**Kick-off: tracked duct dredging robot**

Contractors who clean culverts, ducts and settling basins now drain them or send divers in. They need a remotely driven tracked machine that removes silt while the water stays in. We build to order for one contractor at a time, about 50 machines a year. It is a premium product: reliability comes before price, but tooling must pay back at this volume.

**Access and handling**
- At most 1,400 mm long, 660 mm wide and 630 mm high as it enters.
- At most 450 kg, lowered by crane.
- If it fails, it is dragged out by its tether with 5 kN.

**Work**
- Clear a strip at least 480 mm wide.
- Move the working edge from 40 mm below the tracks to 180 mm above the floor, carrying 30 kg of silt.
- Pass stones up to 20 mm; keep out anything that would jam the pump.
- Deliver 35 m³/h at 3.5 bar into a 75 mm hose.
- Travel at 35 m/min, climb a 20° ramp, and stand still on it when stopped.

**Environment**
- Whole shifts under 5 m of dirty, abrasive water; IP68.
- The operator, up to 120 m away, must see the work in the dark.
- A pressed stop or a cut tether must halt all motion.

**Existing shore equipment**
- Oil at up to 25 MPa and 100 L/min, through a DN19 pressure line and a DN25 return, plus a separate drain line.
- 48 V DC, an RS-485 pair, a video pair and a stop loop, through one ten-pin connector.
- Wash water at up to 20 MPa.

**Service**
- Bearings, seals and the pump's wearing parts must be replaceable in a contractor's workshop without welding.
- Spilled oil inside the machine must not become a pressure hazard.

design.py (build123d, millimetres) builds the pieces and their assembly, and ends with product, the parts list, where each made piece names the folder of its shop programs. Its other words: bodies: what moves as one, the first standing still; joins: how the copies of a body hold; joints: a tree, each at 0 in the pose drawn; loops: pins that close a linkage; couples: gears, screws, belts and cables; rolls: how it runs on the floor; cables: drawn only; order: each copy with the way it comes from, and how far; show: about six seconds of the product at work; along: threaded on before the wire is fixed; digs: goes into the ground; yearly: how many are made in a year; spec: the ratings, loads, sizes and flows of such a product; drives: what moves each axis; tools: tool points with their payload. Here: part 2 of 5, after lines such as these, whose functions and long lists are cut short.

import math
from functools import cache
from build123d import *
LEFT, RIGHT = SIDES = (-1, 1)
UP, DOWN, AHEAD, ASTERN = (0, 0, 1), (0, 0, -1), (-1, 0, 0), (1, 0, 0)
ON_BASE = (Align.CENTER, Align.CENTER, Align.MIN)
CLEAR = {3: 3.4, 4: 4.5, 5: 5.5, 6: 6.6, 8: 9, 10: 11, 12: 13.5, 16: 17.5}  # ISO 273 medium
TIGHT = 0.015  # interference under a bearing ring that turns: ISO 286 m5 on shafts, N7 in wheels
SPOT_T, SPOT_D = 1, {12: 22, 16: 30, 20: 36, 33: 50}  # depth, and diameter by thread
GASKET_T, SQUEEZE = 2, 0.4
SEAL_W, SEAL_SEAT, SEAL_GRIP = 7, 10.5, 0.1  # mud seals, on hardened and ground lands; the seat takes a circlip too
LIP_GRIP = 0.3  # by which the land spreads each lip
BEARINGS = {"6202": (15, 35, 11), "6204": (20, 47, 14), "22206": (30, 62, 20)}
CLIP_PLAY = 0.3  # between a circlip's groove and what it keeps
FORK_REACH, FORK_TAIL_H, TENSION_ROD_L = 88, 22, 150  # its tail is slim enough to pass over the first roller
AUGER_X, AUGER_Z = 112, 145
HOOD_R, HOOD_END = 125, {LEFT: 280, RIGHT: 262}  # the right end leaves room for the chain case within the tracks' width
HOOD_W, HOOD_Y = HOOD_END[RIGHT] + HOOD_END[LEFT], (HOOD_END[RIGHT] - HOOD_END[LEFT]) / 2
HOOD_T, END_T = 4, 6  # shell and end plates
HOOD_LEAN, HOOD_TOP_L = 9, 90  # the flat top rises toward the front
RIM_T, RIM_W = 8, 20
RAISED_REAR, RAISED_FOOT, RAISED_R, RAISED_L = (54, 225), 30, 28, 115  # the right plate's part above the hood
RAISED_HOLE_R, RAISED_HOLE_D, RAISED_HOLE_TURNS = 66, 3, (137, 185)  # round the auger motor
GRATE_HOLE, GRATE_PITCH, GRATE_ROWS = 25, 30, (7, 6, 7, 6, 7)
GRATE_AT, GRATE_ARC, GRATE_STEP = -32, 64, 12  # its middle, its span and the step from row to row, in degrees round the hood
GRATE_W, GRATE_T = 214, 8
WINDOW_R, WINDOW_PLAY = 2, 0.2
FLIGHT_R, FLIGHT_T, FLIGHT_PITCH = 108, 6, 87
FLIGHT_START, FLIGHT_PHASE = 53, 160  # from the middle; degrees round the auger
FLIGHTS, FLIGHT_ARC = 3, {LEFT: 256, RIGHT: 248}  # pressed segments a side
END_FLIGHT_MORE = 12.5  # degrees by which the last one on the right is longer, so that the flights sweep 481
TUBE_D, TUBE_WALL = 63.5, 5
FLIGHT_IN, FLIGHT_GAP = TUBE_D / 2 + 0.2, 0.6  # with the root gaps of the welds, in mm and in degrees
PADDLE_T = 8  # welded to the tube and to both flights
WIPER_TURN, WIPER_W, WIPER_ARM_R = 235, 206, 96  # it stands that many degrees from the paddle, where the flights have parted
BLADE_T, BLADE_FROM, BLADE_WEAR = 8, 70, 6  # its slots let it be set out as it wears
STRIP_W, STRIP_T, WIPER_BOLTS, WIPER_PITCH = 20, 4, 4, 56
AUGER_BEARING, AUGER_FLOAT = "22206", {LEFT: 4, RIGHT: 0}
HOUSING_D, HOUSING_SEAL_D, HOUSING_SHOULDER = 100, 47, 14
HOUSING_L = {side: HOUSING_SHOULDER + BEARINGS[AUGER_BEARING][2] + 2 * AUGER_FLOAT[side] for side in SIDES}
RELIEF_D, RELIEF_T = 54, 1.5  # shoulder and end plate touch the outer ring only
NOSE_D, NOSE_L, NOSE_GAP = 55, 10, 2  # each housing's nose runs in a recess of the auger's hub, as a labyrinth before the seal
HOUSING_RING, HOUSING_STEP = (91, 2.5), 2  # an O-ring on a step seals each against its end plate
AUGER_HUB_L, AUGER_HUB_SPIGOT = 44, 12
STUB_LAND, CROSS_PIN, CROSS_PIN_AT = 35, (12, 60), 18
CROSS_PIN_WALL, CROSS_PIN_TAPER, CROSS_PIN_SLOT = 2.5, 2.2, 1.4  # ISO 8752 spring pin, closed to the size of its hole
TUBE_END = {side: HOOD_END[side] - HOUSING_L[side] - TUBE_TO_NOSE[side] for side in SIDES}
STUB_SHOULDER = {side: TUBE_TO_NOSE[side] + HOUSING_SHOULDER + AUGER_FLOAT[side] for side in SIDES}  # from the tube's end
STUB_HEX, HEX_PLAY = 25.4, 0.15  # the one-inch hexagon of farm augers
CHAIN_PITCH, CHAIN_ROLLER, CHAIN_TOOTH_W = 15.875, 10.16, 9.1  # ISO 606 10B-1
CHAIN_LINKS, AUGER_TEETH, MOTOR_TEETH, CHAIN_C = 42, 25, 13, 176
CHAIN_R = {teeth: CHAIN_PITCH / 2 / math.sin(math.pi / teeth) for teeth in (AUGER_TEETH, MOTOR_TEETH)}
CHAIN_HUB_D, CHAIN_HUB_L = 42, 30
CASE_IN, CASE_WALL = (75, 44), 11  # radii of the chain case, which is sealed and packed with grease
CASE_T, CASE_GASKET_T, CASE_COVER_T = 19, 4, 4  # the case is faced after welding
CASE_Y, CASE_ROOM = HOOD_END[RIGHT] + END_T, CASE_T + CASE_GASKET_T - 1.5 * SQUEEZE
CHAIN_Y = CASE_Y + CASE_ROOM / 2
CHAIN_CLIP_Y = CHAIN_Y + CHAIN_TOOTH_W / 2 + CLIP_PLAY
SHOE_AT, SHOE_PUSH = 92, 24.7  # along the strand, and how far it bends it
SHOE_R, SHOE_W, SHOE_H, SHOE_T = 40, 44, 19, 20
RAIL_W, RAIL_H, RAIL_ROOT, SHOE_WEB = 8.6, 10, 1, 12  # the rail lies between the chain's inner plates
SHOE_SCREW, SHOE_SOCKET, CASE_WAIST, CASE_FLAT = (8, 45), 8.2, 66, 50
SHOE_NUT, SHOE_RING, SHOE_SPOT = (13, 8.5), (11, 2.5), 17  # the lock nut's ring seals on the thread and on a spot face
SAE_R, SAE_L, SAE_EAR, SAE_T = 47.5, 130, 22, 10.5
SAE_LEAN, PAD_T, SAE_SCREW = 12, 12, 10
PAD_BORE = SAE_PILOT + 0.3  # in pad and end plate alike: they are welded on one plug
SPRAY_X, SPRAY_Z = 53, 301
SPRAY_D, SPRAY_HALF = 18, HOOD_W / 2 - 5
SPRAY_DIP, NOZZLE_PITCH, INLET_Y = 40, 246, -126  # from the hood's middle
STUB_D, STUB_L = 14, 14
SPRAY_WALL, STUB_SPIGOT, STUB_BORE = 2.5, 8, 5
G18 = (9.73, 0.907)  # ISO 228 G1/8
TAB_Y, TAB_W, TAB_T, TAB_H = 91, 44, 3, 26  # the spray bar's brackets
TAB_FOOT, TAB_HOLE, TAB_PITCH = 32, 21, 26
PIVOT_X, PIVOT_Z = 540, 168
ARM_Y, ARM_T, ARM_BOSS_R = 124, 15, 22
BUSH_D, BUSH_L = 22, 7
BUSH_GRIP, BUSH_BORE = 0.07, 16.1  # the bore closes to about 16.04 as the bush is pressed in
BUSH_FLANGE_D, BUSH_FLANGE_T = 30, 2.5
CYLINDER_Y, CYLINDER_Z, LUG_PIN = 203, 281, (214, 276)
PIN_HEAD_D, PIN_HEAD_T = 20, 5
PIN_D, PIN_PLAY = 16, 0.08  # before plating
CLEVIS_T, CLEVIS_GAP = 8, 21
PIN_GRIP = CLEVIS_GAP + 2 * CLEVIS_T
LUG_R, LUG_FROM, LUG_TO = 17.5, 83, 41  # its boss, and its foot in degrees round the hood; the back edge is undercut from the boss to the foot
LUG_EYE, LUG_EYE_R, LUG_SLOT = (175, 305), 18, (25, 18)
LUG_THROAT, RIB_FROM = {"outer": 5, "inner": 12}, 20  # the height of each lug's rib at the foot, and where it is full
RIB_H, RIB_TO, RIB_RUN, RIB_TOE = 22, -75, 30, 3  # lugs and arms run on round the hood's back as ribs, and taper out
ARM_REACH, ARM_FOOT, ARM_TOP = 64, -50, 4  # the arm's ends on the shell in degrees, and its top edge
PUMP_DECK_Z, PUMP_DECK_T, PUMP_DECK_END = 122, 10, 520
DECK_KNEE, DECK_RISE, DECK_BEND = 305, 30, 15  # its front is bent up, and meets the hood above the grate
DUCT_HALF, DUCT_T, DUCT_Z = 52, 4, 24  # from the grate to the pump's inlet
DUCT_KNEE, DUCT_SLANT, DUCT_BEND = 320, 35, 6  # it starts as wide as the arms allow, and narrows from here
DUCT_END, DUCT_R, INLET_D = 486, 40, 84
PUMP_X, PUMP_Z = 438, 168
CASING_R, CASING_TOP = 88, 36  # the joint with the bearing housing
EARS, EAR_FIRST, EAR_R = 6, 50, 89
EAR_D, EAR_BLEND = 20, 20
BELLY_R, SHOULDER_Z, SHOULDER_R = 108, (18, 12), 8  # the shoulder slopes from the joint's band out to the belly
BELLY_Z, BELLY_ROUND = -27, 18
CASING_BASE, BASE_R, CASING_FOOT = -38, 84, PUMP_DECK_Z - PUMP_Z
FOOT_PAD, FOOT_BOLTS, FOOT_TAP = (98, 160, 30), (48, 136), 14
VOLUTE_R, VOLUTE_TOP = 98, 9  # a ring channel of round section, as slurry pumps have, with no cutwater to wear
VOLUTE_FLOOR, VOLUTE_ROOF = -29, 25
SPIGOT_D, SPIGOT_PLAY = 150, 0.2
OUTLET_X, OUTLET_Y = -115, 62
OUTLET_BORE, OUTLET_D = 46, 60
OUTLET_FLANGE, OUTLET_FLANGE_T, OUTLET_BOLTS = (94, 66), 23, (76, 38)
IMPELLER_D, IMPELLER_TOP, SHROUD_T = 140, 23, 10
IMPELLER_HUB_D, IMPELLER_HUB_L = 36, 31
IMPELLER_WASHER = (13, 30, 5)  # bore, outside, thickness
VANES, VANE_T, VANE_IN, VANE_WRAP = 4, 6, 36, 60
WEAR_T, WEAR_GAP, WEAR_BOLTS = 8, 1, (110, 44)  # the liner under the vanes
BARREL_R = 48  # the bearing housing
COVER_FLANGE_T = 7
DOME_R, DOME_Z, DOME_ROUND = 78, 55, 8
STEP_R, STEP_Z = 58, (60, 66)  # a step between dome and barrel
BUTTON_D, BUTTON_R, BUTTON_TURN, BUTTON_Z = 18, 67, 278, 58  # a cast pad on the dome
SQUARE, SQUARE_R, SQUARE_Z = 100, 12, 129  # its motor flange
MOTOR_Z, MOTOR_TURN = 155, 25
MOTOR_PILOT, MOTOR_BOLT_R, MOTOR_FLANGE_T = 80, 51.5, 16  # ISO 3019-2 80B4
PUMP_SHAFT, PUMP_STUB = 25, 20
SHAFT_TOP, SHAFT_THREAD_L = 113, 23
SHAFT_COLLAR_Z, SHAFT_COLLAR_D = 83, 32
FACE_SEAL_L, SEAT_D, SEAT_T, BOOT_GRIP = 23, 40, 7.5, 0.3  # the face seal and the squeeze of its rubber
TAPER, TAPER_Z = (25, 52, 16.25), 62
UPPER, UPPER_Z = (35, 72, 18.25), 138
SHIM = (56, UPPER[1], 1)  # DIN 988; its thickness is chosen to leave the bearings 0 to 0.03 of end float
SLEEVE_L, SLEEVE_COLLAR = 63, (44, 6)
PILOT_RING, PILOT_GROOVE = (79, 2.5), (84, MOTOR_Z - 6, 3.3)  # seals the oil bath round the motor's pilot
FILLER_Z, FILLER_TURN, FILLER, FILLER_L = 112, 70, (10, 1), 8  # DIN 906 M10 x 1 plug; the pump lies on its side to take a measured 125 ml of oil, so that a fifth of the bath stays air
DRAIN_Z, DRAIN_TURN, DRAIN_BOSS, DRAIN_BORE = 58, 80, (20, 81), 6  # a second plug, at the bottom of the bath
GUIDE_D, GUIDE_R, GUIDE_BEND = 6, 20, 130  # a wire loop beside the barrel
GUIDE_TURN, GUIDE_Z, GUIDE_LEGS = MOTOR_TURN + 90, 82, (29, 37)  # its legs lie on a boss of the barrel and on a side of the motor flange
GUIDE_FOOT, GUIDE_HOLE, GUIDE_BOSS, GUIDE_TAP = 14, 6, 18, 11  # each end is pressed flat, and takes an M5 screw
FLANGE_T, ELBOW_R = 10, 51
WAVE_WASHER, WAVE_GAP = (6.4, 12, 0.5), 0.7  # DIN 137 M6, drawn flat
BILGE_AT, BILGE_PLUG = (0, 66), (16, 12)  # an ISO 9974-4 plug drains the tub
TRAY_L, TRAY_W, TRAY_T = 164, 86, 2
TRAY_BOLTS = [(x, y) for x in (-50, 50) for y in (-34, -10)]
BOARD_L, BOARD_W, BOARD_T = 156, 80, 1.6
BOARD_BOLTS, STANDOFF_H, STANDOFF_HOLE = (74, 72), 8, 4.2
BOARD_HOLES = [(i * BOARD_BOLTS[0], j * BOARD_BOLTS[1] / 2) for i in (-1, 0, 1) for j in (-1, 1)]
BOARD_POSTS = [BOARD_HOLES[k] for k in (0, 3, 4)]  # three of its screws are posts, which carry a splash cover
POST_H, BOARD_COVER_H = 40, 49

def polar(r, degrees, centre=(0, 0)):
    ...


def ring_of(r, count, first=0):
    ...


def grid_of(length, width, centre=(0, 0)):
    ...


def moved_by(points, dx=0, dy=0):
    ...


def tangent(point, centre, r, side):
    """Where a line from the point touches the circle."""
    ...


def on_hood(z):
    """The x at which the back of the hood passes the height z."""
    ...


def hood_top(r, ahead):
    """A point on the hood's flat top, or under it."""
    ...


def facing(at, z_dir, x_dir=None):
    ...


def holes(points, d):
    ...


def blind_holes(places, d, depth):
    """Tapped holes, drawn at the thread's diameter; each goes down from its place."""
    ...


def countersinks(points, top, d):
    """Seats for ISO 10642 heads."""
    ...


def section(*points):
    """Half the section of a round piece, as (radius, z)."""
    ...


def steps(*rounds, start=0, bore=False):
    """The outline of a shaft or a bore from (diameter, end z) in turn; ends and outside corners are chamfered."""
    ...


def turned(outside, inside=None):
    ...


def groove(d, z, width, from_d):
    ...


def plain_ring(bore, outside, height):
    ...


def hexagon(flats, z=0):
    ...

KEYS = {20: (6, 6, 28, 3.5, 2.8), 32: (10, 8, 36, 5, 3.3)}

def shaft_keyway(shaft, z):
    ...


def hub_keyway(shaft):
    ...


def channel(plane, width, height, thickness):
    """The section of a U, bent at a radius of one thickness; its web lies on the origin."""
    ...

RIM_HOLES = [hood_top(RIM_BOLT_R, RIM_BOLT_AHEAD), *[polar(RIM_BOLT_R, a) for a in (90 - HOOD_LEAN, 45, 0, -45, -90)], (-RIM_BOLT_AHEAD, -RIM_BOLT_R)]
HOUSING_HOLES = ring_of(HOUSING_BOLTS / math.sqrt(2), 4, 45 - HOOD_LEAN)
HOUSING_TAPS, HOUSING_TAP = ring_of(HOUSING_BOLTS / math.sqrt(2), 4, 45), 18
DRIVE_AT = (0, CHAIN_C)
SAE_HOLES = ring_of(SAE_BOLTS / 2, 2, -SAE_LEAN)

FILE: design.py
RAISED_HOLES = [polar(RAISED_HOLE_R, a, DRIVE_AT) for a in RAISED_HOLE_TURNS]
SPRAY_AT = (SPRAY_X - AUGER_X, SPRAY_Z - AUGER_Z)
SPRAY_AHEAD = (Vector(*SPRAY_AT) - Vector(*hood_top(HOOD_R, 0))).dot(Vector(*polar(1, 180 - HOOD_LEAN)))
TAB_AHEAD = SPRAY_AHEAD - SPRAY_D / 2
TAB_BOLTS = [HOOD_Y + s * TAB_Y + k * TAB_PITCH / 2 for s in SIDES for k in (-1, 1)]
WINDOW_ARC, WINDOW_W = GRATE_ARC + 2 * math.degrees(WINDOW_PLAY / HOOD_R), GRATE_W + 2 * WINDOW_PLAY
GRATE_HOLES = [(GRATE_AT + (i - (len(GRATE_ROWS) - 1) / 2) * GRATE_STEP, (j - (count - 1) / 2) * GRATE_PITCH) for i, count in enumerate(GRATE_ROWS) for j in range(count)]  # angle and y
GRATE_R = HOOD_R - HOOD_T + GRATE_T


def hood_line(r, top, bottom):
    """A line round the hood at radius r, with its flat runs at the top and the bottom."""
    Line(hood_top(r, top), hood_top(r, 0))
    ThreePointArc(hood_top(r, 0), (r, 0), (0, -r))
    Line((0, -r), (-bottom, -r))


def hood_band(plane, outer, inner, top, bottom):
    with BuildSketch(plane) as band:
        with BuildLine():
            hood_line(outer, top, bottom)
            hood_line(inner, top, bottom)
            Line(hood_top(outer, top), hood_top(inner, top))
            Line((-bottom, -outer), (-bottom, -inner))
        make_face()
    return band.sketch


def on_hood_top(ahead, y):
    x, z = hood_top(HOOD_R, ahead)
    return Pos(x, y, z) * Rot(0, HOOD_LEAN, 0)


def on_grate(degrees, y):
    """A place on the outside of the grate."""
    x, z = polar(GRATE_R, degrees)
    return facing((x, y, z), (x, 0, z), (0, 1, 0))


def grate_sector(arc, width, inner):
    """A curved plate with round corners, about the grate's middle."""
    with BuildPart() as sector:
        with BuildSketch(Plane.XZ):
            Circle(GRATE_R)
            Circle(inner, mode=Mode.SUBTRACT)
            Polygon((0, 0), *[polar(2 * HOOD_R, GRATE_AT + k * arc / 2) for k in (-1, 1)], align=None, mode=Mode.INTERSECT)
        extrude(amount=width / 2, both=True)
        fillet(sector.edges().filter_by(GeomType.LINE).group_by(SortBy.LENGTH)[0], WINDOW_R)
    return sector.part


def make_hood_shell():
    window = grate_sector(WINDOW_ARC, WINDOW_W, HOOD_R - 2 * HOOD_T)
    with BuildPart() as shell:
        extrude(hood_band(Plane.XZ.offset(-HOOD_Y), HOOD_R, HOOD_R - HOOD_T, HOOD_TOP_L, AUGER_X), amount=HOOD_W / 2, both=True)
        add(window, mode=Mode.SUBTRACT)
        blind_holes([on_hood_top(TAB_AHEAD - TAB_HOLE, y) for y in TAB_BOLTS], CLEAR[5], HOOD_T)
    return shell.part


def make_grate_plate():
    blank = grate_sector(GRATE_ARC, GRATE_W, HOOD_R - HOOD_T)
    with BuildPart() as plate:
        add(blank)
        blind_holes([on_grate(*hole) for hole in GRATE_HOLES], GRATE_HOLE, 2 * GRATE_T)
    return plate.part


def make_hood_rim():
    with BuildPart() as rim:
        extrude(hood_band(Plane.XY, HOOD_R - HOOD_T, HOOD_R - HOOD_T - RIM_W, HOOD_TOP_L - 1, AUGER_X - 5), amount=RIM_T, dir=UP)
        blind_holes([(x, y, RIM_T) for x, y in RIM_HOLES], 6, RIM_T)
    return rim.part


def make_left_plate():
    with BuildPart() as plate:
        with BuildSketch():
            with BuildLine():
                hood_line(HOOD_R, HOOD_TOP_L, AUGER_X)
                Line((-AUGER_X, -HOOD_R), hood_top(HOOD_R, HOOD_TOP_L))
            make_face()
            holes(RIM_HOLES, CLEAR[6])
            holes(HOUSING_HOLES, CLEAR[8])
        extrude(amount=END_T, dir=UP)
    return plate.part


def make_right_plate():
    lip, front = (-AUGER_X, -HOOD_R), polar(RAISED_L, 180 - HOOD_LEAN, RAISED_REAR)
    with BuildPart() as plate:  # z = 0 is the outside, which takes the countersinks
        with BuildSketch() as sketch:
            with BuildLine():
                Polyline((0, -HOOD_R), lip, front, RAISED_REAR, polar(HOOD_R, RAISED_FOOT))
                ThreePointArc(polar(HOOD_R, RAISED_FOOT), (HOOD_R, 0), (0, -HOOD_R))
            make_face()
            fillet(sketch.vertices().sort_by(Axis.Y)[-2:], RAISED_R)
            holes([(0, 0)], RELIEF_D)
            holes([DRIVE_AT], PAD_BORE)
            holes(HOUSING_HOLES, CLEAR[8])
            holes(RAISED_HOLES, RAISED_HOLE_D)
        extrude(amount=END_T, dir=UP)
        with Locations(Rot(180, 0, 0)):
            countersinks([(x, -y) for x, y in HOUSING_HOLES], 0, 8)
    return plate.part


def sae_flange(hole):
    """The outline of a two-bolt flange."""
    reach = SAE_L / 2 - SAE_EAR
    ears, flank = ring_of(reach, 2, -SAE_LEAN), math.degrees(math.acos((SAE_R - SAE_EAR) / reach))
    corners = [polar(r, k * flank + turn - SAE_LEAN, at) for turn, ear in zip((0, 180), ears) for r, at, k in ((SAE_R, (0, 0), -1), (SAE_EAR, ear, -1), (SAE_EAR, ear, 1), (SAE_R, (0, 0), 1))]
    Polygon(*corners, align=None)
    Circle(SAE_R)
    with Locations(*ears):
        Circle(SAE_EAR)
    holes(SAE_HOLES, hole)


def make_motor_pad():
    with BuildPart() as pad:
        with BuildSketch():
            sae_flange(SAE_SCREW)
            holes([(0, 0)], PAD_BORE)
        extrude(amount=PAD_T)
    return pad.part


STRAND_LEAN = math.degrees(math.asin((CHAIN_R[AUGER_TEETH] - CHAIN_R[MOTOR_TEETH]) / CHAIN_C))
STRAND = Rot(0, 0, 90 - STRAND_LEAN)  # its x runs up the chain's front strand, and its y points forward
CASE_LEAN = math.degrees(math.asin((CASE_IN[0] - CASE_IN[1]) / CHAIN_C))
SHOE_CROWN = CHAIN_R[AUGER_TEETH] - SHOE_PUSH + CHAIN_ROLLER / 2
CASE_TAP = 14


def by_strand(along, ahead):
    return tuple((STRAND * Pos(along, ahead)).position)[:2]


def case_corners(off):
    """The ends of the waist and of the back of a line that runs that far outside the room in the chain case."""
    return [by_strand(SHOE_AT + k * CASE_FLAT / 2, CASE_WAIST + off) for k in (-1, 1)] + [polar(r + off, CASE_LEAN, at) for r, at in zip(CASE_IN, ((0, 0), DRIVE_AT))]


def case_outline(off):
    big, small = (r + off for r in CASE_IN)
    low, high, heel, nape = case_corners(off)
    toe, brow = tangent(low, (0, 0), big, 1), tangent(high, DRIVE_AT, small, -1)
    with BuildSketch() as sketch:
        with BuildLine():
            ThreePointArc(toe, (0, -big), heel)
            Line(heel, nape)
            ThreePointArc(nape, polar(small, 90, DRIVE_AT), brow)
            Polyline(brow, high, low, toe)
        make_face()
    return sketch.sketch


def case_holes():
    low, high, heel, nape = case_corners(CASE_WALL / 2)
    round_ends = [polar(r + CASE_WALL / 2, a, at) for r, at, turns in zip(CASE_IN, ((0, 0), DRIVE_AT), ((170, 220, 270, 320, 10), (15, 90, 165))) for a in turns]
    return [low, high, *round_ends, *[tuple(Vector(heel) + (Vector(nape) - Vector(heel)) * k / 3)[:2] for k in (1, 2)]]


CASE_HOLES = case_holes()
SHOE_TAP = STRAND * facing((SHOE_AT, CASE_WAIST + CASE_WALL, CASE_T - CASE_ROOM / 2), (0, 1, 0), (1, 0, 0))  # in the chain's plane


def case_plate(thickness, is_open, hole=None):
    with BuildPart() as plate:
        with BuildSketch():
            add(case_outline(CASE_WALL))
            if is_open:
                add(case_outline(0), mode=Mode.SUBTRACT)
            if hole:
                holes(CASE_HOLES, hole)
        extrude(amount=thickness, dir=UP)
    return plate.part


def make_chain_case():
    with BuildPart() as case:  # z = 0 is the outside, which takes the cover
        add(case_plate(CASE_T, True))
        blind_holes([Pos(x, y) * Rot(180, 0, 0) for x, y in CASE_HOLES], 4, CASE_TAP)
        blind_holes([SHOE_TAP], SHOE_SCREW[0], CASE_WALL)
        blind_holes([SHOE_TAP], SHOE_SPOT, SPOT_T)
    return case.part


def make_case_gasket():
    return case_plate(CASE_GASKET_T, True, CLEAR[4])


def make_case_cover():
    with BuildPart() as cover:
        add(case_plate(CASE_COVER_T, False, CLEAR[4]))
        with Locations(Rot(180, 0, 0)):
            countersinks([(x, -y) for x, y in CASE_HOLES], 0, 4)
    return cover.part


def shoe_outline():
    with BuildSketch() as sketch:
        with Locations((0, SHOE_R)):
            Circle(SHOE_R)
        Rectangle(SHOE_W, SHOE_H, align=(Align.CENTER, Align.MIN), mode=Mode.INTERSECT)
    return sketch.sketch


def make_chain_shoe():
    with BuildPart() as shoe:  # the rail's crown lies on the origin
        extrude(shoe_outline(), amount=SHOE_T / 2, both=True)
        with BuildSketch(Plane.YZ):
            with Locations(*[(0, k * (RAIL_W + SHOE_T) / 2) for k in (-1, 1)]):
                RectangleRounded(2 * RAIL_H, SHOE_T, RAIL_ROOT)
        extrude(amount=SHOE_W, both=True, mode=Mode.SUBTRACT)
        blind_holes([facing((0, SHOE_H, 0), (0, 1, 0))], SHOE_SOCKET, SHOE_H - SHOE_WEB)
    return shoe.part


LUG_AT, EYE_AT, PIVOT_AT = [(x - AUGER_X, z - AUGER_Z) for x, z in (LUG_PIN, LUG_EYE, (PIVOT_X, PIVOT_Z))]


RIB_R = HOOD_R + RIB_H
RIB_CREST = polar(RIB_R, RIB_FROM)


def lug_back(toe, throat, end):
    """From a lug's toe down the shell to the end of its rib, back up the rib's edge to the throat, and round the boss to the point end."""
    run_out, back = polar(RIB_R, RIB_TO + RIB_RUN), tangent(throat, LUG_AT, LUG_R, 1)
    ThreePointArc(toe, (HOOD_R, 0), polar(HOOD_R, RIB_TO))
    Polyline(polar(HOOD_R, RIB_TO), polar(HOOD_R + RIB_TOE, RIB_TO), run_out)
    ThreePointArc(run_out, (RIB_R, 0), RIB_CREST)
    Polyline(RIB_CREST, throat, back)
    ThreePointArc(back, polar(LUG_R, 30, LUG_AT), end)


def make_lifting_lug():
    toe, throat = polar(HOOD_R, LUG_FROM), polar(HOOD_R + LUG_THROAT["outer"], LUG_TO)
    front, rear = polar(LUG_EYE_R, 172, EYE_AT), polar(LUG_EYE_R, 0, EYE_AT)
    knee, saddle = polar(37, 262, front), (rear[0], LUG_AT[1] + LUG_R / 2)
    crown = tangent(saddle, LUG_AT, LUG_R, -1)
    with BuildPart() as lug:
        with BuildSketch() as sketch:
            with BuildLine():
                lug_back(toe, throat, crown)
                Polyline(crown, saddle, rear)
                ThreePointArc(rear, polar(LUG_EYE_R, 90, EYE_AT), front)
                Polyline(front, knee, (toe[0], toe[1] + 2), toe)
            make_face()
            for corner, r in ((saddle, 5), (knee, 20), (throat, 6)):
                fillet(sketch.vertices().sort_by_distance((*corner, 0))[0], r)
            with Locations((EYE_AT[0] + 1, EYE_AT[1] - 1)):
                SlotOverall(*LUG_SLOT, rotation=90, mode=Mode.SUBTRACT)
            holes([LUG_AT], PIN_D)
        extrude(amount=CLEVIS_T, dir=UP)
    return lug.part


def make_inner_lug():
    toe, throat = polar(HOOD_R, LUG_FROM - 8), polar(HOOD_R + LUG_THROAT["inner"], LUG_TO)
    front = tangent((toe[0], toe[1] + 2), LUG_AT, LUG_R, -1)
    with BuildPart() as lug:
        with BuildSketch() as sketch:
            with BuildLine():
                lug_back(toe, throat, front)
                Polyline(front, (toe[0], toe[1] + 2), toe)
            make_face()
            fillet(sketch.vertices().sort_by_distance((*throat, 0))[0], 6)
            holes([LUG_AT], PIN_D)
        extrude(amount=CLEVIS_T, dir=UP)
    return lug.part


def make_lift_arm():
    horn, bottom = polar(HOOD_R + RIB_TOE, ARM_REACH), polar(HOOD_R, ARM_FOOT)
    crest, throat = polar(RIB_R, ARM_REACH - RIB_RUN), (RIB_R + 14, ARM_TOP)
    shoulder, belly = (PIVOT_AT[0] - 90, ARM_TOP), (PIVOT_AT[0] - 20, PUMP_DECK_Z - AUGER_Z - 25)
    upper, lower = tangent(shoulder, PIVOT_AT, ARM_BOSS_R, -1), tangent(belly, PIVOT_AT, ARM_BOSS_R, 1)
    with BuildPart() as arm:
        with BuildSketch() as sketch:
            with BuildLine():
                ThreePointArc(polar(HOOD_R, ARM_REACH), (HOOD_R, 0), bottom)
                Polyline(bottom, belly, lower)
                ThreePointArc(lower, polar(ARM_BOSS_R, 45, PIVOT_AT), upper)
                Polyline(upper, shoulder, throat, crest, horn, polar(HOOD_R, ARM_REACH))
            make_face()
            for corner, r in ((shoulder, 20), (belly, 20), (throat, 30), (crest, 80)):
                fillet(sketch.vertices().sort_by_distance((*corner, 0))[0], r)
            holes([PIVOT_AT], BUSH_D)
        extrude(amount=ARM_T, dir=UP)
    return arm.part


def make_pivot_bush():
    with BuildPart() as bush:
        revolve(turned(steps((BUSH_D + BUSH_GRIP, 0), (BUSH_FLANGE_D, BUSH_FLANGE_T), start=-BUSH_L), steps((BUSH_BORE, BUSH_FLANGE_T), start=-BUSH_L, bore=True)))
    return bush.part

PIN_SHIM = (PIN_D, 22, 1)  # DIN 988; its thickness is chosen to suit the welded clevis
PIN_GROOVE, PIN_GROOVE_Z = (15.2, 1.1), -PIN_GRIP - PIN_SHIM[2] - CLIP_PLAY  # DIN 471 16 x 1


def make_clevis_pin():
    with BuildPart() as pin:
        revolve(turned(steps((PIN_D - PIN_PLAY, 0), (PIN_HEAD_D, PIN_HEAD_T), start=PIN_GROOVE_Z - 4)))
        groove(PIN_GROOVE[0], PIN_GROOVE_Z - PIN_GROOVE[1], PIN_GROOVE[1], PIN_HEAD_D)
    return pin.part


EAR_HOLES = ring_of(EAR_R, EARS, EAR_FIRST)
FOOT_HOLES = grid_of(*FOOT_BOLTS)
DUCT_TOP, DUCT_FROM = PUMP_DECK_Z - PUMP_DECK_T, on_hood(DUCT_Z + DUCT_T)
DUCT_MOUTH = ARM_Y - ARM_T / 2 - DUCT_T
DUCT_THROAT = DUCT_KNEE + (DUCT_MOUTH - DUCT_HALF) / math.tan(math.radians(DUCT_SLANT))


def deck_reach():
    """The length of the pump deck's sloping underside, from its knee to the hood."""
    to_axis, slope = Vector(AUGER_X - DECK_KNEE, AUGER_Z - DUCT_TOP), Vector(polar(1, 180 - DECK_RISE))
    return to_axis.dot(slope) - math.sqrt(HOOD_R ** 2 - to_axis.cross(slope).length ** 2)


def make_pump_deck():
    knee, end = (DECK_KNEE - PUMP_X, 0), PUMP_DECK_END - PUMP_X
    lip, crook = polar(deck_reach(), 180 - DECK_RISE, knee), (knee[0] + PUMP_DECK_T * math.tan(math.radians(DECK_RISE / 2)), PUMP_DECK_T)
    with BuildPart() as deck:
        with BuildSketch(Plane.XZ) as sketch:
            Polygon(lip, knee, (end, 0), (end, PUMP_DECK_T), crook, polar(PUMP_DECK_T, 90 - DECK_RISE, lip), align=None)
            for corner, r in ((knee, DECK_BEND + PUMP_DECK_T), (crook, DECK_BEND)):
                fillet(sketch.vertices().sort_by_distance((*corner, 0))[0], r)
        extrude(amount=ARM_Y - ARM_T / 2, both=True)
        blind_holes([(0, 0, PUMP_DECK_T)], INLET_D, PUMP_DECK_T)
        blind_holes([(x, y, PUMP_DECK_T) for x, y in FOOT_HOLES], CLEAR[8], PUMP_DECK_T)
    return deck.part


def duct_plan(off=0, start=AUGER_X, end=DUCT_END):
    """The duct from above, that far outside its inner faces."""
    shift = off * math.tan(math.radians(DUCT_SLANT / 2))
    knee, throat = (DUCT_KNEE + shift, DUCT_MOUTH + off), (DUCT_THROAT + shift, DUCT_HALF + off)
    half = [(end, throat[1]), throat, knee, (start, knee[1])]
    with BuildSketch() as sketch:
        Polygon(*half, *[(x, -y) for x, y in half[::-1]], align=None)
        for (x, y), r in ((knee, DUCT_BEND + off), (throat, DUCT_BEND + DUCT_T - off)):
            fillet([sketch.vertices().sort_by_distance((x, s * y, 0))[0] for s in SIDES], r)
    return sketch.sketch


def duct_profile(end=DUCT_END):
    """The duct from the side, between hood and pump deck."""
    knee = (DECK_KNEE, DUCT_TOP)
    brow = polar(deck_reach() + 10, 180 - DECK_RISE, knee)
    with BuildSketch() as sketch:
        Polygon((DUCT_FROM - 2, DUCT_Z), (end, DUCT_Z), (end, DUCT_TOP), knee, brow, (DUCT_FROM - 2, brow[1]), align=None)
        for corner, r in (((end, DUCT_Z), DUCT_R + DUCT_T), (knee, DECK_BEND + PUMP_DECK_T)):
            fillet(sketch.vertices().sort_by_distance((*corner, 0))[0], r)
        holes([(AUGER_X, AUGER_Z)], 2 * HOOD_R)
    return sketch.sketch


def duct_side(side):
    with BuildPart() as plate:
        with BuildSketch():
            add(duct_plan(DUCT_T))
            add(duct_plan(), mode=Mode.SUBTRACT)
        extrude(amount=AUGER_Z + HOOD_R)
        extrude(Plane.XZ * duct_profile(), amount=ARM_Y, dir=(0, side, 0), mode=Mode.INTERSECT)
    return plate.part


def make_left_duct_side():
    return duct_side(LEFT)


def make_right_duct_side():
    return duct_side(RIGHT)


def angle(plane, foot, height, radius, thickness):
    """The section of an L whose outside corner would lie on the origin; the foot points to -x."""
    with BuildSketch(plane) as sketch:
        RectangleRounded(3 * foot, 3 * height, radius + thickness, align=(Align.MAX, Align.MIN))
        with Locations((-thickness, thickness)):
            RectangleRounded(3 * foot, 3 * height, radius, align=(Align.MAX, Align.MIN), mode=Mode.SUBTRACT)
        Rectangle(foot, height, align=(Align.MAX, Align.MIN), mode=Mode.INTERSECT)
    return sketch.sketch


def make_duct_floor():
    with BuildPart() as floor:
        extrude(angle(Plane.XZ.shift_origin((DUCT_END, 0, DUCT_Z)), DUCT_END - DUCT_FROM, DUCT_TOP - DUCT_Z, DUCT_R, DUCT_T), amount=ARM_Y, both=True)
        extrude(duct_plan(), amount=DUCT_TOP, dir=UP, mode=Mode.INTERSECT)
    return floor.part


# ---------------------------------------------------------------- spray bar

STUB_PLACES = [facing((0, k * NOZZLE_PITCH, 0), Vector(AHEAD).rotate(Axis.Y, -SPRAY_DIP)) for k in (-1, 0, 1)] + [facing((0, INLET_Y, 0), Vector(ASTERN).rotate(Axis.Y, HOOD_LEAN))]
STUB_TAP, STUB_HOLE, CAP_T = 8, STUB_SPIGOT + 0.2, 3
CAP_DIMPLE = 4


def make_spray_tube():
    with BuildPart() as tube:
        with BuildSketch(Plane.XZ):
            Circle(SPRAY_D / 2)
            Circle(SPRAY_D / 2 - SPRAY_WALL, mode=Mode.SUBTRACT)
        extrude(amount=SPRAY_HALF, both=True)
        blind_holes([place * Pos(0, 0, SPRAY_D / 2) for place in STUB_PLACES], STUB_HOLE, SPRAY_D / 2)
    return tube.part


def make_spray_cap():
    with BuildPart() as cap:
        revolve(turned(steps((SPRAY_D - 2 * SPRAY_WALL - 0.2, 0), (SPRAY_D, CAP_T), start=-4)))
        with Locations((0, 0, CAP_T)):
            Cone(0, CAP_DIMPLE / 2, CAP_DIMPLE / 2, align=(Align.CENTER, Align.CENTER, Align.MAX), mode=Mode.SUBTRACT)
    return cap.part


def make_spray_stub():
    with BuildPart() as stub:
        revolve(turned(steps((STUB_SPIGOT, 0), (STUB_D, STUB_L), start=-2), [(STUB_BORE / 2, -2), (STUB_BORE / 2, STUB_L)]))
        blind_holes([(0, 0, STUB_L)], G18[0], STUB_TAP + 2)
    return stub.part


def make_spray_bracket():
    with BuildPart() as bracket:
        extrude(angle(Plane.XZ, TAB_FOOT, TAB_H, TAB_T, TAB_T), amount=TAB_W / 2, both=True)
        blind_holes([(-TAB_HOLE, k * TAB_PITCH / 2, TAB_T) for k in (-1, 1)], CLEAR[5], TAB_T)
    return bracket.part


# ---------------------------------------------------------------- auger

SHAFT_GROOVE = (23.9, 1.3)  # DIN 471 25 x 1.2
FLIGHT_HANDS = {LEFT: 1, RIGHT: -1}
MOTOR_HUB_Y = CHAIN_Y + CHAIN_TOOTH_W / 2 - CHAIN_HUB_L
STUB_SEAT_END, STUB_CLIP = {side: STUB_SHOULDER[side] + BEARINGS[AUGER_BEARING][2] for side in SIDES}, CHAIN_CLIP_Y - TUBE_END[RIGHT]
RECESS_D, RECESS_Z = NOSE_D + NOSE_GAP, AUGER_HUB_L - NOSE_L
STUB_PLAY = 0.02  # in the hub's bore


def helicoid(hand, inner, outer, low, high, arc):
    """A band of that section, wound about z at the flights' pitch."""
    path = Helix(FLIGHT_PITCH, FLIGHT_PITCH * arc / 360, (inner + outer) / 2, lefthand=hand < 0, mode=Mode.PRIVATE)
    return Solid.sweep(section((inner, low), (outer, low), (outer, high), (inner, high)).face(), path.edge(), is_frenet=True)


def flight(side, more=0):
    band = helicoid(FLIGHT_HANDS[side], FLIGHT_IN, FLIGHT_R, -FLIGHT_T / 2, FLIGHT_T / 2, FLIGHT_ARC[side] + more)
    with BuildPart() as part:
        add(band)
    return part.part


def make_left_flight():
    return flight(LEFT)


def make_right_flight():
    return flight(RIGHT)


def make_right_end_flight():
    """Its inner corner is cut back to the end of the auger's hub, to clear the bearing housing."""
    band = flight(RIGHT, END_FLIGHT_MORE)
    start = FLIGHT_START + (FLIGHTS - 1) * FLIGHT_PITCH * (FLIGHT_ARC[RIGHT] + FLIGHT_GAP) / 360
    corner = TUBE_END[RIGHT] + AUGER_HUB_L - start
    with BuildPart() as part:
        add(band)
        blind_holes([(0, 0, corner + 10)], HOUSING_D + 2 * NOSE_GAP, 10)
    return part.part


def make_auger_tube():
    with BuildPart() as tube:
        with BuildSketch(Plane.XY.offset(-TUBE_END[LEFT])):
            Circle(TUBE_D / 2)
            Circle(TUBE_D / 2 - TUBE_WALL, mode=Mode.SUBTRACT)
        extrude(amount=TUBE_END[LEFT] + TUBE_END[RIGHT])
    return tube.part


def make_auger_paddle():
    with BuildPart() as paddle:
        Box(FLIGHT_R - TUBE_D / 2, 2 * FLIGHT_START + FLIGHT_T, PADDLE_T, align=(Align.MIN, Align.CENTER, Align.MIN))
    return paddle.part


WIPER_HOLES = [(WIPER_ARM_R - STRIP_W / 2, (k - (WIPER_BOLTS - 1) / 2) * WIPER_PITCH) for k in range(WIPER_BOLTS)]
BLADE_TO = math.sqrt((HOOD_R - HOOD_T) ** 2 - (PADDLE_T / 2 + BLADE_T) ** 2)  # its leading edge touches the grate


def wiper_plate(start, end, thickness, hole, slot=0):
    """A plate along the auger, between two distances from its axis."""
    with BuildPart() as plate:
        with BuildSketch():
            with Locations((start, 0)):
                Rectangle(end - start, WIPER_W, align=(Align.MIN, Align.CENTER))
            if slot:
                with Locations(*moved_by(WIPER_HOLES, -slot / 2)):
                    SlotCenterToCenter(slot, hole, mode=Mode.SUBTRACT)
            else:
                holes(WIPER_HOLES, hole)
        extrude(amount=thickness)
    return plate.part


def make_wiper_arm():
    return wiper_plate(TUBE_D / 2, WIPER_ARM_R, PADDLE_T, 6)


def make_wiper_blade():
    return wiper_plate(BLADE_FROM, BLADE_TO, BLADE_T, CLEAR[6], BLADE_WEAR)


def make_wiper_strip():
    return wiper_plate(WIPER_ARM_R - STRIP_W, WIPER_ARM_R, STRIP_T, CLEAR[6])


def cross_hole(d):
    """The place at which the pin's hole enters a round of that diameter."""
    return facing((d / 2, 0, CROSS_PIN_AT), ASTERN, UP)


def make_auger_hub():
    outside, inside = ((TUBE_D - 2 * TUBE_WALL - 0.3, 0), (TUBE_D, AUGER_HUB_L)), ((STUB_LAND, RECESS_Z), (RECESS_D, AUGER_HUB_L))
    with BuildPart() as hub:  # z = 0 is the tube's end, as for the stubs
        revolve(turned(steps(*outside, start=-AUGER_HUB_SPIGOT), steps(*inside, start=-AUGER_HUB_SPIGOT, bore=True)))
        blind_holes([cross_hole(TUBE_D)], CROSS_PIN[0], TUBE_D)
    return hub.part


def stub_outline(side, *beyond, stock=0):
    """stock is left on the diameters that are ground."""
    return turned(steps((STUB_LAND - STUB_PLAY + stock, STUB_SHOULDER[side]), (BEARINGS[AUGER_BEARING][0] + TIGHT + stock, STUB_SEAT_END[side]), *beyond, start=-AUGER_HUB_SPIGOT))


def make_idle_stub(stock=0):
    with BuildPart() as stub:
        revolve(stub_outline(LEFT, stock=stock))
        blind_holes([cross_hole(STUB_LAND + stock)], CROSS_PIN[0], STUB_LAND + stock)
    return stub.part


HEX_ROUND, HEX_END = 28.5, STUB_CLIP - CLIP_PLAY  # the hexagon's corners are turned off to pass the bearing


def make_drive_stub(stock=0, flats=True):
    with BuildPart() as stub:
        revolve(stub_outline(RIGHT, (HEX_ROUND, HEX_END), (25, STUB_CLIP + 4), stock=stock))
        groove(SHAFT_GROOVE[0], STUB_CLIP, SHAFT_GROOVE[1], STUB_LAND)
        blind_holes([cross_hole(STUB_LAND + stock)], CROSS_PIN[0], STUB_LAND + stock)
        if flats:
            with BuildSketch(Plane.XY.offset(STUB_SEAT_END[RIGHT])):
                Circle(STUB_LAND / 2)
                RegularPolygon((STUB_HEX - HEX_PLAY) / 2, 6, major_radius=False, mode=Mode.SUBTRACT)
            extrude(amount=HEX_END - STUB_SEAT_END[RIGHT], mode=Mode.SUBTRACT)
    return stub.part


def auger_housing(side):
    length = HOUSING_L[side]
    outside = (NOSE_D, NOSE_L), (HOUSING_D, length - HOUSING_STEP), (HOUSING_RING[0], length)
    inside = (HOUSING_SEAL_D, HOUSING_SHOULDER - RELIEF_T), (RELIEF_D, HOUSING_SHOULDER), (BEARINGS[AUGER_BEARING][1], length)
    with BuildPart() as housing:
        revolve(turned(steps(*outside), steps(*inside, bore=True)))
        blind_holes([(x, y, length) for x, y in HOUSING_TAPS], 8, HOUSING_TAP)
    return housing.part


def make_auger_housing():
    return auger_housing(RIGHT)


def make_idle_housing():
    return auger_housing(LEFT)


# ---------------------------------------------------------------- slurry pump

WEAR_HOLES = grid_of(*WEAR_BOLTS)
OUTLET_HOLES = grid_of(*OUTLET_BOLTS)
MOTOR_HOLES = ring_of(MOTOR_BOLT_R, 4, 45)
IMPELLER_FOOT, VANE_FOOT = IMPELLER_TOP - IMPELLER_HUB_L, VOLUTE_FLOOR + WEAR_T + WEAR_GAP
SEAT_Z = IMPELLER_TOP + FACE_SEAL_L
VANE_TOP, LINER_TOP = IMPELLER_TOP - SHROUD_T, VOLUTE_FLOOR + WEAR_T
PUMP_KEYS = [IMPELLER_TOP - IMPELLER_HUB_L / 2, (SHAFT_COLLAR_Z + SHAFT_TOP) / 2]
MOTOR_KEY_Z, THREAD_RELIEF = -25, (9.4, IMPELLER_FOOT - 3.5, 4)
SLEEVE_SEAT = UPPER_Z - UPPER[2] - SHAFT_COLLAR_Z
UPPER_GROOVE = (75, UPPER_Z + SHIM[2], 2.65)  # DIN 472 72 x 2.5
PUMP_TAP, DRAFT_ANGLE = 18, 1.5
DRAFT = math.tan(math.radians(DRAFT_ANGLE))
CASING_RING, SPIGOT_GROOVE = (145, 3), (SPIGOT_D - 4.8, VOLUTE_ROOF + 3, 4)
LEAD_IN, LEAD_IN_ANGLE = 2.5, 30  # for that O-ring, at the mouth of the casing


def eared_flange(top, depth, lean):
    """A round flange whose ears run out into it; lean is the draft of its rim, positive if it widens downward."""
    with BuildPart() as flange:
        with BuildSketch(Plane.XY.offset(top)) as sketch:
            Circle(CASING_R)
            with Locations(*EAR_HOLES):
                Circle(EAR_D / 2)
            fillet([v for v in sketch.vertices() if abs(math.hypot(v.X, v.Y) - CASING_R) < 0.01 and min(math.dist((v.X, v.Y), ear) for ear in EAR_HOLES) < EAR_D / 2 + 0.01], EAR_BLEND)
        extrude(amount=depth, dir=DOWN)
        draft(flange.faces().filter_by(GeomType.CYLINDER), Plane.XY.offset(top), lean)
    return flange.part


def rounded_section(points, *corners):
    """Half the section of a round piece; each corner is (its point, its radius)."""
    with BuildSketch(Plane.XZ) as sketch:
        Polygon(*points, align=None)
        for corner, r in corners:
            fillet(sketch.vertices().sort_by_distance((*corner, 0))[0], r)
    return sketch.sketch


def casing_body(stock=0):
    """The outside of the casing, with that much stock on its three machined faces. It parts at z = 0."""
    width, height = OUTLET_FLANGE
    shoulder, chine = (BELLY_R - DRAFT * SHOULDER_Z[1], SHOULDER_Z[1]), (BELLY_R + DRAFT * BELLY_Z, BELLY_Z)
    belly = [(0, CASING_BASE), (BASE_R, CASING_BASE), chine, (BELLY_R, 0), shoulder, (CASING_R - 4, SHOULDER_Z[0] + 1), (0, SHOULDER_Z[0] + 1)]
    face, band = OUTLET_X - stock - DRAFT * height / 2, eared_flange(CASING_TOP + stock, CASING_TOP + stock - VOLUTE_TOP, DRAFT_ANGLE)
    with BuildPart() as body:
        revolve(rounded_section(belly, (shoulder, SHOULDER_R), (chine, BELLY_ROUND)))
        add(band)
        with BuildSketch(Plane(Pos(0, 0, CASING_BASE) * Rot(180, 0, 0))):
            RectangleRounded(*FOOT_PAD)
        extrude(amount=CASING_BASE - CASING_FOOT + stock, taper=DRAFT_ANGLE)
        with BuildSketch(Plane.YZ):
            with Locations((OUTLET_Y, 0)):
                Circle(OUTLET_D / 2)
        extrude(amount=OUTLET_X + OUTLET_FLANGE_T / 2)
        with BuildSketch():
            with Locations((face, OUTLET_Y)):
                Rectangle(OUTLET_X + OUTLET_FLANGE_T - face, width, align=(Align.MIN, Align.CENTER))
        extrude(amount=height / 2, both=True, taper=DRAFT_ANGLE)
        if not stock:
            split(bisect_by=Plane.YZ.offset(OUTLET_X))
    return body.part


def casing_room(reach=0):
    """The channel and its outlet; reach lengthens the outlet past its flange."""
    r = (VOLUTE_TOP - LINER_TOP) / 2
    with BuildPart() as room:
        with BuildSketch(Plane.XZ):
            with BuildLine():
                Polyline((VOLUTE_R - r, LINER_TOP), (0, LINER_TOP), (0, VOLUTE_TOP), (VOLUTE_R - r, VOLUTE_TOP))
                CenterArc((VOLUTE_R - r, LINER_TOP + r), r, -90, 180)
            make_face()
        revolve(axis=Axis.Z)
        with BuildSketch(Plane.YZ):
            with Locations((OUTLET_Y, 0)):
                Circle(OUTLET_BORE / 2)
        extrude(amount=OUTLET_X - reach)
    return room.part


def outlet_face():
    return facing((OUTLET_X, OUTLET_Y, 0), AHEAD, (0, 1, 0))


def make_pump_casing():
    body, room = casing_body(), casing_room()
    with BuildPart() as casing:
        add(body)
        add(room, mode=Mode.SUBTRACT)
        blind_holes([(0, 0, CASING_TOP)], SPIGOT_D, CASING_TOP - VOLUTE_FLOOR)
        with Locations((0, 0, CASING_TOP - LEAD_IN)):
            Cone(SPIGOT_D / 2, SPIGOT_D / 2 + LEAD_IN * math.tan(math.radians(LEAD_IN_ANGLE)), LEAD_IN, align=ON_BASE, mode=Mode.SUBTRACT)
        blind_holes([(0, 0, 0)], INLET_D, -CASING_FOOT)
        blind_holes([(x, y, CASING_TOP) for x, y in EAR_HOLES], 8, PUMP_TAP)
        blind_holes([Pos(x, y, CASING_FOOT) * Rot(180, 0, 0) for x, y in FOOT_HOLES], 8, FOOT_TAP)
        blind_holes([(x, y, VOLUTE_FLOOR) for x, y in WEAR_HOLES], 6, VOLUTE_FLOOR - CASING_BASE)
        blind_holes([outlet_face() * Pos(x, y) for x, y in OUTLET_HOLES], 8, PUMP_TAP)
    return casing.part


BATH_D = 66
HOUSING_BORES = [(56, SEAT_Z), (SEAT_D, SEAT_Z + SEAT_T), (PUMP_SHAFT + 7, TAPER_Z - 4), (TAPER[1] - 7, TAPER_Z), (TAPER[1], TAPER_Z + TAPER[2]), (BATH_D, UPPER_Z - UPPER[2]), (UPPER[1], MOTOR_Z - 8.5), (MOTOR_PILOT, MOTOR_Z)]
MOTOR_HOLES_TURNED, COVER_TOP = ring_of(MOTOR_BOLT_R, 4, 45 + MOTOR_TURN), CASING_TOP + COVER_FLANGE_T
FILLER_PLACE, DRAIN_PLACE, GUIDE_PLACE = [Rot(0, 0, turn) * facing((r, 0, z), ASTERN, (0, 1, 0)) for turn, r, z in (
    (FILLER_TURN, BARREL_R, FILLER_Z), (DRAIN_TURN, DRAIN_BOSS[1], DRAIN_Z), (GUIDE_TURN, SQUARE / 2, GUIDE_Z))]
BARREL_WALL, DRAIN_TAP, DRAIN_DEPTH = BARREL_R - BATH_D / 2 + 1, 13, DRAIN_BOSS[1] - PUMP_SHAFT / 2 - 2  # of the holes into the oil bath
GUIDE_CENTRE = (GUIDE_LEGS[0], GUIDE_R)
GUIDE_KNEE = polar(GUIDE_R, GUIDE_BEND - 90, GUIDE_CENTRE)
GUIDE_FEET = [Location(), Pos(polar(GUIDE_LEGS[1], GUIDE_BEND, GUIDE_KNEE)) * Rot(0, 0, GUIDE_BEND + 180)]  # each x points along its leg
GUIDE_SCREWS, GUIDE_FLAT = [GUIDE_PLACE * foot for foot in GUIDE_FEET], (1.96 * GUIDE_D, 0.4 * GUIDE_D)


def housing_body(stock=0):
    """The outside of the bearing housing, with that much stock on its machined faces. It parts at the top of its round flange."""
    spigot, foot = (SPIGOT_D - SPIGOT_PLAY) / 2 + stock, VOLUTE_ROOF - stock
    shoulder, root = (DOME_R - 1, DOME_Z), (BARREL_R, STEP_Z[1] + 4)
    outline = [(0, foot), (spigot, foot), (spigot + 0.2 * stock, CASING_TOP), (DOME_R, COVER_TOP), shoulder, (STEP_R, STEP_Z[0]), (STEP_R - 2, STEP_Z[1]), root, (BARREL_R, SQUARE_Z), (0, SQUARE_Z)]
    flange = eared_flange(COVER_TOP, COVER_FLANGE_T + stock, -DRAFT_ANGLE)
    with BuildPart() as body:
        revolve(rounded_section(outline, (shoulder, DOME_ROUND), (root, 4)))
        add(flange)
        with Locations((*polar(BUTTON_R, BUTTON_TURN), BUTTON_Z)):
            Cylinder(BUTTON_D / 2, BUTTON_Z - COVER_TOP, align=(Align.CENTER, Align.CENTER, Align.MAX))
        for place, d, length in ((DRAIN_PLACE, DRAIN_BOSS[0], DRAIN_BOSS[1] - BARREL_R + 10), (GUIDE_PLACE, GUIDE_BOSS, 10)):
            with Locations(place):
                Cylinder(d / 2, length, align=(Align.CENTER, Align.CENTER, Align.MAX))
        with BuildSketch(Plane.XY.offset(SQUARE_Z)):
            RectangleRounded(SQUARE, SQUARE, SQUARE_R, rotation=MOTOR_TURN)
        extrude(amount=MOTOR_Z + stock - SQUARE_Z)
    return body.part


def make_bearing_housing():
    body = housing_body()
    with BuildPart() as housing:
        add(body)
        revolve(turned(steps(*HOUSING_BORES, start=VOLUTE_ROOF, bore=True)), mode=Mode.SUBTRACT)
        groove(*UPPER_GROOVE, SEAT_D)
        groove(*PILOT_GROOVE, SEAT_D)
        groove(*SPIGOT_GROOVE, SPIGOT_D + 2)
        blind_holes([(x, y, COVER_TOP) for x, y in EAR_HOLES], CLEAR[8], COVER_FLANGE_T)
        blind_holes([(x, y, MOTOR_Z) for x, y in MOTOR_HOLES_TURNED], 8, PUMP_TAP)
        blind_holes([FILLER_PLACE], FILLER[0], BARREL_WALL)
        blind_holes([DRAIN_PLACE], FILLER[0], DRAIN_TAP)
        blind_holes([DRAIN_PLACE], DRAIN_BORE, DRAIN_DEPTH)
        blind_holes(GUIDE_SCREWS, 5, GUIDE_TAP)
    return housing.part


def make_guide_loop():
    (width, thickness), r = GUIDE_FLAT, GUIDE_D / 2
    neck = GUIDE_FOOT / 2 + 1.2 * GUIDE_D
    with BuildPart() as loop:  # the feet lie on z = 0
        with BuildLine(Plane.XY.offset(r)):
            Line((neck, 0), (GUIDE_LEGS[0], 0))
            CenterArc(GUIDE_CENTRE, GUIDE_R, -90, GUIDE_BEND)
            Line(GUIDE_KNEE, polar(GUIDE_LEGS[1] - neck, GUIDE_BEND, GUIDE_KNEE))
        with BuildSketch(Plane.YZ.shift_origin((0, 0, r)).offset(neck)):
            Circle(r)
        sweep()
        for foot in GUIDE_FEET:
            with BuildSketch(Plane(foot * Plane.YZ.location).offset(GUIDE_FOOT / 2)) as flat:
                with Locations((0, thickness / 2)):
                    Ellipse(width / 2, thickness / 2)
            with BuildSketch(Plane(foot * Plane.YZ.location).offset(neck)):
                with Locations((0, r)):
                    Circle(r)
            loft()
            with Locations(foot):
                Box(GUIDE_FOOT, width, thickness, align=ON_BASE)
        blind_holes([foot * Pos(0, 0, thickness) for foot in GUIDE_FEET], GUIDE_HOLE, thickness)
    return loop.part


def impeller_body(stock=0):
    """Shroud, hub and backward-swept vanes; the impeller turns anticlockwise seen from above."""
    middle = (VANE_IN + IMPELLER_D / 2) / 2
    with BuildPart() as body:
        with Locations((0, 0, IMPELLER_TOP - SHROUD_T)):
            Cylinder(IMPELLER_D / 2, SHROUD_T + stock, align=ON_BASE)
        with Locations((0, 0, IMPELLER_FOOT)):
            Cylinder(IMPELLER_HUB_D / 2, IMPELLER_HUB_L, align=ON_BASE)
        with BuildSketch(Plane.XY.offset(VANE_FOOT)):
            with BuildLine(mode=Mode.PRIVATE) as camber:
                ThreePointArc(polar(VANE_IN, 0), polar(middle - 1, -0.55 * VANE_WRAP), polar(IMPELLER_D / 2 - VANE_T / 2 - 2, -VANE_WRAP))
            with PolarLocations(0, VANES):
                SlotArc(camber.edge(), VANE_T)
        extrude(amount=IMPELLER_TOP - SHROUD_T - VANE_FOOT, dir=UP)
        shroud = body.faces().filter_by_position(Axis.Z, IMPELLER_TOP - SHROUD_T - 0.01, IMPELLER_TOP - SHROUD_T + 0.01).filter_by(Axis.Z)[0]
        fillet([edge for wire in shroud.inner_wires() for edge in wire.edges()], 1.5)
    return body.part


def make_impeller(stock=0):
    body = impeller_body()
    with BuildPart() as impeller:
        add(body)
        revolve(turned(steps((PUMP_STUB - stock, IMPELLER_TOP), start=IMPELLER_FOOT - 1, bore=True)), mode=Mode.SUBTRACT)
        hub_keyway(PUMP_STUB)
    return impeller.part


def make_wear_plate():
    with BuildPart() as plate:
        with BuildSketch():
            Circle(SPIGOT_D / 2 - 0.5)
            holes([(0, 0)], INLET_D)
            holes(WEAR_HOLES, CLEAR[6])
        extrude(amount=WEAR_T)
        countersinks(WEAR_HOLES, WEAR_T, 6)
    return plate.part


def make_pump_shaft():
    rounds = [(12, IMPELLER_FOOT + 0.5), (PUMP_STUB - 0.02, IMPELLER_TOP), (PUMP_SHAFT + TIGHT, TAPER_Z + TAPER[2]), (SHAFT_COLLAR_D, SHAFT_COLLAR_Z), (PUMP_STUB + TIGHT, SHAFT_TOP)]
    with BuildPart() as shaft:
        revolve(turned(steps(*rounds, start=IMPELLER_FOOT - SHAFT_THREAD_L)))
        groove(*THREAD_RELIEF, PUMP_STUB)
        for z in PUMP_KEYS:
            shaft_keyway(PUMP_STUB, z)
    return shaft.part


def make_impeller_washer():
    return plain_ring(*IMPELLER_WASHER)


def make_coupling_sleeve():
    with BuildPart() as sleeve:
        collar_d, collar_l = SLEEVE_COLLAR
        revolve(turned(steps((UPPER[0], SLEEVE_SEAT - collar_l), (collar_d, SLEEVE_SEAT), (UPPER[0] + TIGHT, SLEEVE_L)), steps((PUMP_STUB, SLEEVE_L), bore=True)))
        hub_keyway(PUMP_STUB)
    return sleeve.part


def outlet_plate(thickness):
    with BuildPart() as plate:
        with BuildSketch():
            RectangleRounded(OUTLET_FLANGE[0], OUTLET_FLANGE[1] + 4, 8)
            holes([(0, 0)], OUTLET_BORE + 4)
            holes(OUTLET_HOLES, CLEAR[8])
        extrude(amount=thickness)
    return plate.part


def make_discharge_flange():
    return outlet_plate(FLANGE_T)


def make_discharge_gasket():
    return outlet_plate(GASKET_T)


# ---------------------------------------------------------------- electrics

def make_tray():
    with BuildPart() as tray:
        with BuildSketch():
            RectangleRounded(TRAY_L, TRAY_W, 4)
            holes(TRAY_BOLTS, CLEAR[4])
            holes(BOARD_HOLES, STANDOFF_HOLE)
        extrude(amount=TRAY_T)
    return tray.part


def make_board_cover():
    with BuildPart() as cover:  # the roof's top lies at z = 0; the cables leave by the ends
        extrude(channel(Plane((0, 0, 0), (0, 1, 0), AHEAD), TRAY_W, BOARD_COVER_H, TRAY_T), amount=TRAY_L / 2, both=True)
        blind_holes([(x, y, 0) for x, y in BOARD_POSTS], CLEAR[3], TRAY_T)
    return cover.part


def make_controller_board():
    with BuildPart() as board:
        with BuildSketch():
            Rectangle(BOARD_L, BOARD_W)
            holes(BOARD_HOLES, 3.2)
        extrude(amount=BOARD_T)
    return board.part


# ---------------------------------------------------------------- bought: fasteners, bearings, seals

CAP_HEADS = {3: (5.5, 2.5), 4: (7, 3), 5: (8.5, 4), 6: (10, 5), 8: (13, 6), 10: (16, 8), 12: (18, 10)}  # across, key
HEX_HEADS = {8: (13, 5.3), 10: (16, 6.4)}  # across flats, height
NUTS = {5: (8, 4.7), 12: (18, 10.8), 16: (24, 14.8), 20: (30, 18)}  # across flats, height
BONDED_SEAL = (8.7, 14, 1)  # M8, under each screw that passes inside the left housing's O-ring


def shank(d):
    return [(d / 2 - 0.1 * d, 0), (d / 2, 0.1 * d)]


def socket_screw(d, length, head, key, socket_depth):
    with BuildPart() as screw:
        revolve(turned([(r, z - length) for r, z in shank(d)] + head))
        extrude(hexagon(key, head[-1][1]), amount=-socket_depth, mode=Mode.SUBTRACT)
    return screw.part


@cache
def make_cap_screw(d, length):
    r = CAP_HEADS[d][0] / 2
    return socket_screw(d, length, [(d / 2, 0), (r, 0), (r, 0.9 * d), (r - 0.09 * d, d)], CAP_HEADS[d][1], 0.55 * d)


@cache
def make_button_screw(d, length):
    return socket_screw(d, length, [(d / 2, 0), (0.875 * d, 0), (0.875 * d, 0.08 * d), (0.78 * d, 0.23 * d), (0.6 * d, 0.41 * d), (0.4 * d, 0.55 * d)], 0.62 * d, 0.35 * d)


@cache
def make_sunk_screw(d, length):
    return socket_screw(d, length, [(d / 2, -0.62 * d), (1.12 * d, 0)], 0.62 * d, 0.44 * d)


@cache
def make_hex_bolt(d, length):
    with BuildPart() as bolt:
        revolve(turned([(r, z - length) for r, z in shank(d)] + [(d / 2, 0)]))
        extrude(hexagon(HEX_HEADS[d][0]), amount=HEX_HEADS[d][1])
    return bolt.part


@cache
def make_nut(d):
    with BuildPart() as nut:
        extrude(hexagon(NUTS[d][0]), amount=NUTS[d][1])
        Hole(d / 2)
    return nut.part


def make_lock_nut(d):
    flats, height = NUTS[d]
    with BuildPart() as nut:
        extrude(hexagon(flats), amount=height)
        with Locations((0, 0, height)):
            Cone(0.47 * flats, 0.4 * flats, 0.3 * d, align=ON_BASE)
        Hole(d / 2)
    return nut.part

def make_wave_washer():
    return plain_ring(*WAVE_WASHER)


def make_bearing_shim():
    return plain_ring(*SHIM)


def make_pin_shim():
    return plain_ring(*PIN_SHIM)


def make_bonded_seal():
    return plain_ring(*BONDED_SEAL)


def make_filler_plug():
    with BuildPart() as plug:
        revolve(turned(steps((FILLER[0], 0), start=-FILLER_L)))
        extrude(hexagon(5), amount=-4, mode=Mode.SUBTRACT)
    return plug.part


def make_shoe_screw():
    d, length = SHOE_SCREW
    with BuildPart() as screw:
        revolve(turned([(r, z - length) for r, z in shank(d)] + [(d / 2, 0)]))
        extrude(hexagon(d / 2), amount=-0.6 * d, mode=Mode.SUBTRACT)
    return screw.part


def make_shoe_nut():
    with BuildPart() as nut:
        extrude(hexagon(SHOE_NUT[0]), amount=SHOE_NUT[1])
        Hole(SHOE_SCREW[0] / 2)
        Cylinder(SHOE_RING[0] / 2, SHOE_RING[1], align=ON_BASE, mode=Mode.SUBTRACT)
    return nut.part


def make_shoe_nut_ring():
    return plain_ring(SHOE_SCREW[0], *SHOE_RING)


def make_bilge_plug():
    d, length = BILGE_PLUG
    with BuildPart() as plug:
        revolve(turned(steps((d, 0), (d + 6, 5), start=-length)))
        extrude(hexagon(8, 5), amount=-7.5, mode=Mode.SUBTRACT)
    return plug.part


def make_cross_pin():
    """Its slot lies in the line of the load."""
    d, length = CROSS_PIN
    bore, tip = d / 2 - CROSS_PIN_WALL, (d - CROSS_PIN_WALL) / 2
    with BuildPart() as pin:
        revolve(section((bore, 0), (tip, 0), (d / 2, CROSS_PIN_TAPER), (d / 2, length - CROSS_PIN_TAPER), (tip, length), (bore, length)))
        with Locations((0, -d / 2)):
            Box(CROSS_PIN_SLOT, d, length, align=ON_BASE, mode=Mode.SUBTRACT)
    return pin.part


def make_standoff():
    return plain_ring(3, STANDOFF_HOLE, STANDOFF_H)


def make_seal_seat():
    return plain_ring(PUMP_SHAFT + 2, SEAT_D + BOOT_GRIP, SEAT_T)


def make_tension_rod():
    with BuildPart() as rod:
        revolve(turned(steps((16, 0), start=-TENSION_ROD_L)))
    return rod.part


@cache
def make_key(shaft):
    width, height, length = KEYS[shaft][:3]
    with BuildPart() as key:
        with BuildSketch():
            SlotOverall(length, width)
        extrude(amount=height)
    return key.part


@cache
def make_circlip(bore, outside, thickness, gap):
    with BuildPart() as clip:
        add(plain_ring(bore, outside, thickness))
        Box(outside, gap, thickness, align=(Align.MIN, Align.CENTER, Align.MIN), mode=Mode.SUBTRACT)
    return clip.part


def race(bearing):
    """Where the two rings are drawn to meet; rollers go with the inner ring."""
    bore, outside, _ = BEARINGS[bearing]
    return bore + (0.68 if bearing == AUGER_BEARING else 0.32) * (outside - bore)


def bearing_ring(bore, outside, width):
    with BuildPart() as ring:
        revolve(turned(steps((outside, width)), steps((bore, width), bore=True)))
    return ring.part


def make_inner_ring(bearing):
    return bearing_ring(BEARINGS[bearing][0], race(bearing), BEARINGS[bearing][2])


def make_outer_ring(bearing):
    return bearing_ring(race(bearing) + 0.1, *BEARINGS[bearing][1:])


@cache
def make_lip_seal(shaft, outside):
    """Three lips, with grease between them, lean out toward the slurry at z = 0."""
    r, out = shaft / 2, (outside + SEAL_GRIP) / 2
    lips = [point for z in (5, 2.8, 0.6) for point in ((r + 1.5, z + 2), (r - LIP_GRIP, z), (r + 1.5, z + 0.6))]
    with BuildPart() as seal:
        revolve(section((r + 3, 1.2), (r + 3, 5), (out - 2, 5), (out - 2, 0), (out, 0), (out, SEAL_W), *lips))
    return seal.part


@cache
def make_o_ring(bore, cord):
    with BuildPart() as ring:
        Torus((bore + cord) / 2, cord / 2)
    return ring.part
